**Hand-over after visit: coupling for a servo axis**

The customer builds machining centres and needs a flexible shaft coupling between a servo motor and a ball screw. Their present coupling has play, which shows on the workpiece at each reversal. They take 1,500 a year.

**Fits**
- Motor shaft 30 h6 with an 8 x 7 key; screw shaft 20 h6 with a 6 x 6 key (DIN 6885-1). The keys must back up the drive if the grip slips.
- Each shaft stub is 30 mm long. The faces behind the stubs are 105 mm apart.
- Housing bore 80 mm. The only access is a side window, 60 mm wide, along the whole space. The motor comes off for fitting.

**Duty**
- 120 Nm at rare emergency stops, 60 Nm running one way, 30 Nm in constant reversing.
- No play, and no more than 0.5 degrees of twist at 120 Nm.
- Shaft errors, all at once: 1.5 degrees, 0.2 mm parallel, 0.4 mm axial either way.
- No more than 150 N side force on the bearings from the parallel error.
- 20,000 running hours, mostly near 3,000 rpm. Top speed 6,000 rpm, balanced to G6.3 (ISO 21940).
- No more than 0.7 kg, because the axis accelerates hard.
- -20 to 80 °C, in light oil mist.

**Price**
Works cost of no more than €80.

**Who makes it**
A mid-sized maker of drive components, with sheet-metal work, machining, welding, presses and an assembly bench. Casting, forging, moulding, heat treatment, plating and standard parts come from regular suppliers.

The designer's answer:

## What the axis asks for

Three demands pull against each other: stiff in twist, soft in every other direction, and light. The limit of 0.5 degrees at 120 Nm means at least 240 Nm a degree. At 3,000 rpm, 20,000 hours is 3.6 billion turns, and each turn bends the flexible part once, so its stress must stay below the fatigue limit.

I work to ratings above the brief: 135 Nm static, 68 Nm running, 34 Nm reversing, 2 degrees, 0.25 mm parallel, 0.5 mm axial and 10,000 rpm.

## Stiff in twist, soft in bending

A jaw coupling with a plastic spider is the cheap answer. In a 76 mm body, about the largest for the 80 mm bore, its teeth work at about 27 mm radius, so 120 Nm is 4.4 kN. On 1,060 mm² of hard polyurethane that is 4.2 MPa. With a modulus near 150 MPa and 11 mm of thickness it gives 0.31 mm, or 0.65 degrees. It fails on twist.

Two steel disc packs with a spacer would do the work, but they need a dozen or so fitted bolts besides the packs. The price decides against them.

I choose a thin metal bellows between two clamp hubs. Each hub is 32.5 mm long with 28 mm between them, 93 mm in all. Hubs and bellows crests are both 70 mm across.

## Two thin plies, not one thick one

The bellows has four U-shaped folds at 6 mm pitch, 46 mm inside and 70 mm outside. Its wall is two nested plies of 0.25 mm stainless steel 304. One 0.5 mm wall would carry the same torque, but bending stiffness goes with thickness cubed, so two free plies are about four times softer. I estimate 143 N at 0.25 mm offset, so 114 N at the brief's 0.2 mm. A single wall would give roughly 460 N.

Shear is highest at the cuffs and roots. With both plies at their thinnest, 0.23 mm, 135 Nm gives 2 x 135 / (π x 0.0465² x 0.00046) = 86 MPa, or 150 MPa von Mises. Annealed 304 yields at about 205 MPa.

The narrowest outside gap between folds is 2.4 mm. At 35 mm radius, 2 degrees closes 1.2 mm, axial error adds 0.5 mm and the S-bend from parallel error about 0.55 mm. Even if one gap took all of it, nothing would touch.

## Gripping the shafts through a side window

Taper rings grip well, but their screws face along the shaft, where no key can reach. So each hub is slit and closed by one M8 x 25 screw lying across it, 24 mm from the shaft axis. The window's edge is 30 mm from the axis, so a 6 mm hex key gets in.

At 39 Nm the screw pulls about 39 / (0.22 x 0.008) = 22 kN. The 20 mm bore is the worse case. Taking the jaw to pivot in the middle of the metal behind the bore, 22.5 mm from the axis, each jaw presses with 22 x 46.5 / 22.5 = 45 kN. With friction of 0.15 that holds 0.15 x 45 kN x 20 mm = 135 Nm. Pressure spread round the bore should raise this to about 190 Nm, still to be tested. If the grip slips, the key takes over.

The shaft passes slightly beyond the jaws, so the bore opens to 40 mm there. The larger key's top, at 18 mm radius, clears it by 2 mm.

## Keeping the clamp away from the bellows

Closing the jaws would pull the bellows seat out of round if they were one with it. A 2 mm cross slot, 21.5 mm from the outer face, therefore cuts the jaws free over two thirds of the section. They stay rooted in the last third, and the ring behind stays closed.

## Joining steel bellows to light hubs

Steel hubs would let me weld the bellows on, but the pair holds about 170 cm³ of metal, which is 1.3 kg in steel. The mass limit calls for aluminium, and that calls for a bonded joint.

Each bellows cuff is 47 mm across and goes 7.5 mm into its seat. The deepest 2 mm of the seat is a 47.05 mm pilot that centres the cuff. The rest tapers outward, so the epoxy thickens to about 0.4 mm at the mouth, where its shear peaks. Over the 7 mm inside the mouth chamfer, 135 Nm gives 135 / (2π x 0.0235² x 0.007) = 5.6 MPa on average.

The epoxy touches only the outer ply. A seam weld round each cuff brings the inner ply into the load path.

## Balance at speed

Screw, slit and counterbore all lie off centre. Two 6 mm bores, 18 mm deep, in each hub's inner face offset them. They remove 68 g mm from the 30 mm hub and 82 g mm from the other. At 6,000 rpm, G6.3 allows 0.010 mm on half the coupling's mass, which is 3.0 g mm, so the bores are needed.

## Making 1,500 a year

The hubs are turned from 7075-T6 bar. I estimate 265 MPa in the jaws at full preload, about the yield of ordinary 6082, while 7075 yields near 500. Die casting alloys are weaker still. Bore and seat are turned in one chucking so that they share an axis. The keyway is broached before the slits are sawn, and both slits are one saw width. The hubs are then anodised black. They differ only in bore, keyway and the angles of the balancing bores, so most tools and set-ups are shared.

The plies are spun as seamless cups, annealed and nested, and their folds are then rolled together over a split mandrel. Once folded, one ply could not be slid over the other. Rolling avoids a set of forming dies for this one size.

The screws are bought: ISO 4762, class 12.9.

## Putting it together

1. Seam weld the plies at both cuffs, size the cuffs, then abrade and degrease cuffs and seats.
2. Stand the 30 mm hub on a stepped mandrel and lay epoxy in its seat.
3. Push in the bellows, 0.5 mm short of the seat floor, which leaves room for spare epoxy.
4. Lay epoxy in the 20 mm hub's seat and add the hub with the slits in line and the screw seats opposed.
5. Cure with the bellows unstressed, and draw the mandrel out through the larger bore.
6. Run the screws in loosely. Without a shaft, tightening would bend the jaws.

## Check against the brief

- **Shafts and keys:** met. H7 bores of 30 and 20 mm, with DIN 6885-1 keyways. At 120 Nm the smaller key, if it spans the jaw, presses the hub at 12 kN / (2.5 x 21.5 mm) = 223 MPa, and 7075 yields near 500.
- **Space:** met. 93 mm in 105 mm, with each shaft entering 24 mm. 70 mm in the 80 mm bore leaves over 3 mm all round at full misalignment.
- **Window:** met. The hex key reaches 24 + 3.5 = 27.5 mm from the axis, inside the edge at 30 mm. The fitter turns the drive half a turn between screws.
- **120 Nm:** to be tested. Torque alone leaves the bellows wall below its annealed yield, but bending from the shaft errors comes on top, and there the folds rely on being hardened by rolling. Grip, buckling (estimated at 210 Nm with the thinnest plies) and bond need the same test.
- **60 Nm running, 30 Nm reversing:** to be tested. The epoxy's peak shear is estimated at 4.2 and 2.1 MPa at my ratings, against 5 to 7 in fatigue.
- **No play:** to be tested. It holds as long as friction carries the torque.
- **Twist:** to be tested. About 300 Nm a degree is estimated, so 0.4 degrees.
- **Shaft errors:** met for clearance. At the brief's errors one gap closes by at most 0.92 + 0.4 + 0.44 = 1.76 mm of its 2.4 mm.
- **Side force:** to be tested. Estimated at 114 N.
- **20,000 hours:** to be tested. At my full ratings the estimated fatigue sum is 0.92 of the limit, and that margin relies on the folds hardening as they are rolled.
- **6,000 rpm, G6.3:** to be tested. The screw threads upset my sums by some 30 g mm, so the bores' depth is trimmed once on the first article.
- **Mass:** met. Hubs of 0.48 kg, bellows of 0.09 and screws of 0.03 make 0.60 kg, against 0.7.
- **Temperature and oil mist:** the epoxy is specified for -40 to 93 °C; its life in oil is to be tested. Bond and grip also need their torque test at 80 °C, where epoxy is softer and the hubs grow more than the steel shafts.
- **Price:** not costed. A bellows in place of disc packs, shared hub tooling and rolled folds serve it, but hubs, plies, bonding and bought parts must be added up against the €80 before release.

Two weak spots remain. Spinning cups this deep and thin is hard and needs a first-article trial. The counterbore's thin lip may see a local 470 MPa, close to yield, the cost of a screw sunk inside the 70 mm outline. This stays open: the lip must be thickened, for instance by a 15 mm counterbore in place of 16 mm, and its stress worked out again before the hubs are released.

design.py (build123d, millimetres) builds the pieces and their assembly, and ends with product, the parts list, where each made piece names the folder of its shop programs. Its other words: bodies: what moves as one, the first standing still; joins: how the copies of a body hold; joints: a tree, each at 0 in the pose drawn; flexible: thin and springy; stops: copies that meet at the end of a range; springs: their two ends; order: each copy with the way it comes from, and how far; show: about six seconds of the product at work; stands: false if it is held, hung or bolted down; comes_out: pulls right out; spins: how it spins; flexes: a piece that bends as the hinge; part_of: the larger machine; yearly: how many are made in a year; spec: the ratings, loads, sizes and flows of such a product.

FILE: design.py
from build123d import *


# Coupling
OUTER_D = 70
LENGTH = 93
OUTER_R = OUTER_D / 2

# Shaft ends: H7 bore, and width and depth of its DIN 6885-1 keyway
LARGE_END = (30, 8, 3.3)
SMALL_END = (20, 6, 2.8)

# Two bores in the inner face balance each hub with its screw and half key (ISO 21940-32)
BALANCE_D, BALANCE_DEPTH, BALANCE_R = 6, 18, 29
LARGE_BALANCE, SMALL_BALANCE = (231, 300), (234, 254)  # degrees from the keyway

# Hub: z runs from its outer face to the bellows, the keyway points to +x
HUB_L = 32.5
OUTER_CHAMFER, INNER_CHAMFER = 1, 1.5
BORE_CHAMFER = 0.5
JAW_L = 21.5
SAW_W = 2
SLIT_DEPTH = JAW_L + SAW_W
BACK_SLIT_DEPTH = 9  # beyond the bore; the metal behind it is the jaws' hinge
BRIDGE_Y = -12  # floor of the cross slot; the jaws are rooted beyond it
BORE_L = JAW_L + SAW_W / 2
RELIEF_D = 40  # clears shaft and key behind the jaws

# Clamp screw: ISO 4762 M8, class 12.9, seated at 39 Nm
SCREW_D, SCREW_PITCH = 8, 1.25
SCREW_L = 25
HEAD_D, HEAD_H, HEAD_ROUND, TIP_CHAMFER = 13, 8, 0.8, 0.6
SOCKET_AF, SOCKET_DEPTH = 6, 4.4
SCREW_X, SCREW_Y, SCREW_Z = 9, 24, 11  # middle of the head's seat in the hub
SCREW_TURNS = SCREW_L / SCREW_PITCH  # it is off its thread after 12, and is then lifted out
COUNTERBORE_D = 16
LIP_X, LIP_R = 13, 5  # narrow land where the counterbore runs out of the rim
CLEARANCE_D = 8.4  # ISO 273 fine

# Bellows: two nested plies that bend singly and share the torque; its crests are as large as the hubs
FOLDS, FOLD_PITCH = 4, 6
CREST_R = 1.3  # inside a crest
BELLOWS_ID = 46
PLY = 0.25  # +0/-0.02 at cuffs and roots; folding thins the crests and hardens the folds; seamless
WALL = 2 * PLY
CUFF_D = BELLOWS_ID + 2 * WALL  # sized in a ring at the bench before bonding

# Cuff seat: a close pilot centres the cuff, and a taper thickens the epoxy toward the mouth, where its shear peaks
SEAT_DEPTH, PILOT_L = 8, 2
PILOT_PLAY, MOUTH_GAP = 0.05, 0.4  # on the diameter, and a side
END_GAP = 0.5  # the cuff's edge stays off the floor, which catches spare epoxy
PILOT_D = CUFF_D + PILOT_PLAY
MOUTH_D = CUFF_D + 2 * MOUTH_GAP
TAPER_L = SEAT_DEPTH - PILOT_L
SEAT_Z = HUB_L - SEAT_DEPTH
CUFF_Z = SEAT_Z + END_GAP
BELLOWS_L = LENGTH - 2 * CUFF_Z
CUFF_L = (BELLOWS_L - FOLDS * FOLD_PITCH) / 2
ROOT_R = FOLD_PITCH / 2 - CREST_R
FLANK = (OUTER_D - BELLOWS_ID) / 2 - WALL - CREST_R - ROOT_R

# Ratings
STATIC_NM, RUNNING_NM, TOP_RPM = 135, 68, 10000
ANGULAR, AXIAL, PARALLEL = 2, 0.5, 0.25  # misalignment each way: degrees, mm, mm

STANDING = (Align.CENTER, Align.CENTER, Align.MIN)
SCREW_SEAT = Plane((SCREW_X, SCREW_Y, SCREW_Z), x_dir=(0, 1, 0), z_dir=(1, 0, 0))


def balance_places(angles):
    return [Vector(BALANCE_R, 0, HUB_L).rotate(Axis.Z, angle) for angle in angles]


def hub(bore, key_w, key_depth, balance_angles):
    with BuildPart() as part:
        Cylinder(OUTER_R, HUB_L, align=STANDING)
        chamfer(part.edges().sort_by(Axis.Z)[0], OUTER_CHAMFER)
        chamfer(part.edges().sort_by(Axis.Z)[-1], INNER_CHAMFER)
        # Bore, relief and bellows seat, with a lead-in at both mouths
        for diameter, z in ((bore, 0), (RELIEF_D, BORE_L), (PILOT_D, SEAT_Z)):
            with Locations((0, 0, z)):
                Cylinder(diameter / 2, HUB_L, align=STANDING, mode=Mode.SUBTRACT)
        with Locations((0, 0, SEAT_Z + PILOT_L)):
            Cone(PILOT_D / 2, MOUTH_D / 2, TAPER_L, align=STANDING, mode=Mode.SUBTRACT)
        flats = part.faces().filter_by(Axis.Z).sort_by(Axis.Z)
        chamfer([end.inner_wires()[0].edge() for end in (flats[0], flats[-1])], BORE_CHAMFER)
        # Keyway
        with BuildSketch():
            Rectangle(bore / 2 + key_depth, key_w, align=(Align.MIN, Align.CENTER))
        extrude(amount=BORE_L, mode=Mode.SUBTRACT)
        # The slit, deep on the screw's side, and the cross slot free the two jaws
        with BuildSketch():
            Rectangle(SAW_W, 2 * OUTER_D)
        extrude(amount=BACK_SLIT_DEPTH, mode=Mode.SUBTRACT)
        with BuildSketch():
            Rectangle(SAW_W, OUTER_D, align=(Align.CENTER, Align.MIN))
        extrude(amount=SLIT_DEPTH, mode=Mode.SUBTRACT)
        with BuildSketch(Plane.XY.offset(JAW_L)), Locations((0, BRIDGE_Y)):
            Rectangle(2 * OUTER_D, OUTER_D, align=(Align.CENTER, Align.MIN))
        extrude(amount=SAW_W, mode=Mode.SUBTRACT)
        # Counterbore and clearance hole in one jaw, M8 thread through the other
        with Locations(SCREW_SEAT):
            Cylinder(COUNTERBORE_D / 2, OUTER_R, align=STANDING, mode=Mode.SUBTRACT)
            Hole(CLEARANCE_D / 2, SCREW_X)
            Hole(SCREW_D / 2)
        # Blunt lip of the counterbore
        with BuildSketch(Plane.XZ.offset(-SCREW_Y)), Locations((LIP_X + LIP_R, SCREW_Z)):
            Circle(LIP_R)
        extrude(amount=-COUNTERBORE_D, mode=Mode.SUBTRACT)
        # Balancing bores
        with Locations(*balance_places(balance_angles)):
            Hole(BALANCE_D / 2, BALANCE_DEPTH)
    return part.part


def make_hub_30():
    return hub(*LARGE_END, LARGE_BALANCE)


def make_hub_20():
    return hub(*SMALL_END, SMALL_BALANCE)


def ply_inside(under):
    """The inside of a ply that has so much wall under it, as (radius, length): a cuff, the U-shaped folds, a cuff."""
    with BuildLine() as inside:
        edge = PolarLine((BELLOWS_ID / 2 + under, 0), CUFF_L, 90)
        for _ in range(FOLDS):
            edge = JernArc(edge @ 1, edge % 1, ROOT_R - under, -90)
            edge = PolarLine(edge @ 1, FLANK, 0)
            edge = JernArc(edge @ 1, edge % 1, CREST_R + under, 180)
            edge = PolarLine(edge @ 1, FLANK, 180)
            edge = JernArc(edge @ 1, edge % 1, ROOT_R - under, -90)
        PolarLine(edge @ 1, CUFF_L, 90)
    return inside.wire()


def ply(under):
    wall = ply_inside(under).offset_2d(PLY, side=Side.RIGHT)
    with BuildPart() as part:
        with BuildSketch(Plane.XZ):
            make_face(wall.edges())
        revolve(axis=Axis.Z)
    return part.part


def make_bellows():
    """The outer ply."""
    return ply(PLY)


def make_inner_ply():
    return ply(0)


def make_clamp_screw():
    with BuildPart() as part:
        Cylinder(HEAD_D / 2, HEAD_H, align=STANDING)
        fillet(part.edges().sort_by(Axis.Z)[-1], HEAD_ROUND)
        with BuildSketch():
            Circle(SCREW_D / 2)
        extrude(amount=-SCREW_L)
        chamfer(part.edges().sort_by(Axis.Z)[0], TIP_CHAMFER)
        with BuildSketch(Plane.XY.offset(HEAD_H)):
            RegularPolygon(SOCKET_AF / 2, 6, major_radius=False)
        extrude(amount=-SOCKET_DEPTH, mode=Mode.SUBTRACT)
    return part.part


# The far hub is turned end for end, so the two screws point opposite ways
NEAR = Location(Plane((0, 0, OUTER_R), x_dir=(0, 0, 1), z_dir=(1, 0, 0)))
FAR = Location(Plane((LENGTH, 0, OUTER_R), x_dir=(0, 0, -1), z_dir=(-1, 0, 0)))
NEAR_SCREW, FAR_SCREW = NEAR * SCREW_SEAT.location, FAR * SCREW_SEAT.location
MIDDLE = [LENGTH / 2, 0, OUTER_R]

if __name__ == "__main__":
    screw = make_clamp_screw()
    assembly = Compound(children=[
        NEAR * make_hub_30(),  # Hub 30-1
        NEAR * Pos(0, 0, CUFF_Z) * make_bellows(),  # Bellows-1
        NEAR * Pos(0, 0, CUFF_Z) * make_inner_ply(),  # Inner ply-1
        FAR * make_hub_20(),  # Hub 20-1
        NEAR_SCREW * screw,  # Clamp screw-1
        FAR_SCREW * screw,  # Clamp screw-2
    ])

HUB_ALLOY = "aluminium 7075-T6"
BELLOWS_ALLOY = "stainless steel 304"

product = {
    "name": "Bellows shaft coupling",
    "yearly": 1500,
    "part_of": "servo drive",
    "stands": False,
    "pieces": {
        "Hub 30": {"folder": "hub_30", "material": HUB_ALLOY, "finish": "gloss black anodised"},
        "Hub 20": {"folder": "hub_20", "material": HUB_ALLOY, "finish": "gloss black anodised"},
        "Bellows": {"folder": "bellows", "material": BELLOWS_ALLOY, "finish": "bright stainless steel", "flexible": True},
        "Inner ply": {"folder": "inner_ply", "material": BELLOWS_ALLOY, "finish": "bright stainless steel", "flexible": True},
        "Clamp screw": {"bought": f"ISO4762 M{SCREW_D}x{SCREW_L}", "finish": "blackened steel"},
    },
    "bodies": {
        "driving hub": ["Hub 30-1", "Bellows-1", "Inner ply-1"],  # the far cuff goes with the driven hub
        "driven hub": ["Hub 20-1"],
        "driving screw": ["Clamp screw-1"],
        "driven screw": ["Clamp screw-2"],
    },
    "joins": [
        ["Inner ply-1", "Bellows-1", "weld"],  # a resistance seam round each cuff, within the seat's taper
        # Toughened epoxy for -40 to 93 C, on freshly abraded and degreased faces
        ["Bellows-1", "Hub 30-1", "glue"],
        ["Bellows-1", "Hub 20-1", "glue"],
    ],
    "joints": [
        # The bellows bends about any cross axis and also gives by AXIAL and PARALLEL: one hinge
        {"name": "flex", "type": "hinge", "on": "driving hub", "moves": "driven hub",
         "at": MIDDLE, "axis": [0, 1, 0], "flexes": "Bellows-1", "range": [-ANGULAR, ANGULAR]},
        {"name": "clamp 30", "type": "screw", "on": "driving hub", "moves": "driving screw",
         "at": NEAR_SCREW.position, "axis": [0, 0, 1], "pitch": SCREW_PITCH,
         "range": [0, 360 * SCREW_TURNS], "comes_out": True},
        {"name": "clamp 20", "type": "screw", "on": "driven hub", "moves": "driven screw",
         "at": FAR_SCREW.position, "axis": [0, 0, -1], "pitch": SCREW_PITCH,
         "range": [0, 360 * SCREW_TURNS], "comes_out": True},
    ],
    # The bellows is its own return spring, unstressed as drawn and held all round each cuff
    "springs": [{"copy": copy, "from": ["driving hub", [CUFF_Z, CUFF_D / 2, OUTER_R]],
                 "to": ["driven hub", [LENGTH - CUFF_Z, CUFF_D / 2, OUTER_R]]} for copy in ("Bellows-1", "Inner ply-1")],
    "spins": {"axis": [1, 0, 0], "at": MIDDLE},  # it turns with the machine's two shafts
    "stops": [
        # From its seat each screw goes a third of a turn on, closing the jaws on the shaft
        {"joint": "clamp 30", "at": 0, "between": ["Clamp screw-1", "Hub 30-1"]},
        {"joint": "clamp 20", "at": 0, "between": ["Clamp screw-2", "Hub 20-1"]},
    ],
    # Bonded on a stepped mandrel through both bores, which holds them in line and at LENGTH until the epoxy has cured
    "order": [
        {"put": ["Hub 30-1"]},
        # The plies are nested while still plain cups, and their folds are then rolled together
        {"group": "plies", "steps": [{"put": ["Inner ply-1"]}, {"put": ["Bellows-1"], "from": [-1, 0, 0], "travel": 50}]},
        {"put": ["@plies"], "from": [1, 0, 0], "travel": 20},
        {"put": ["Hub 20-1"], "from": [1, 0, 0], "travel": 20},
        {"put": ["Clamp screw-1"], "from": [0, 0, 1], "travel": 55},
        {"put": ["Clamp screw-2"], "from": [0, 0, -1], "travel": 55},
    ],
    "show": [
        {"move": {"clamp 30": 540, "clamp 20": 540}, "seconds": 0.8},
        {"move": {"clamp 30": 0, "clamp 20": 0}, "seconds": 0.8},
        {"move": {"flex": ANGULAR}, "seconds": 0.4},
        {"move": {"flex": -ANGULAR}, "seconds": 0.6},
        {"move": {"flex": 0}, "seconds": 0.4},
        {"move": {"spin": 720}, "seconds": 3, "steady": True},
    ],
    "spec": {
        "size": [LENGTH, OUTER_D, OUTER_D],
        "grams": 580,
        "mates": [["Hub 30-1", "keyed hub 30"], ["Hub 20-1", "keyed hub 20"]],
        "loads": [{"joint": "spin", "newton_metres": STATIC_NM}],
        "running_newton_metres": RUNNING_NM,
        "rpm": TOP_RPM,
        "misalignment": {"degrees": ANGULAR, "axial": AXIAL, "parallel": PARALLEL},
    },
}
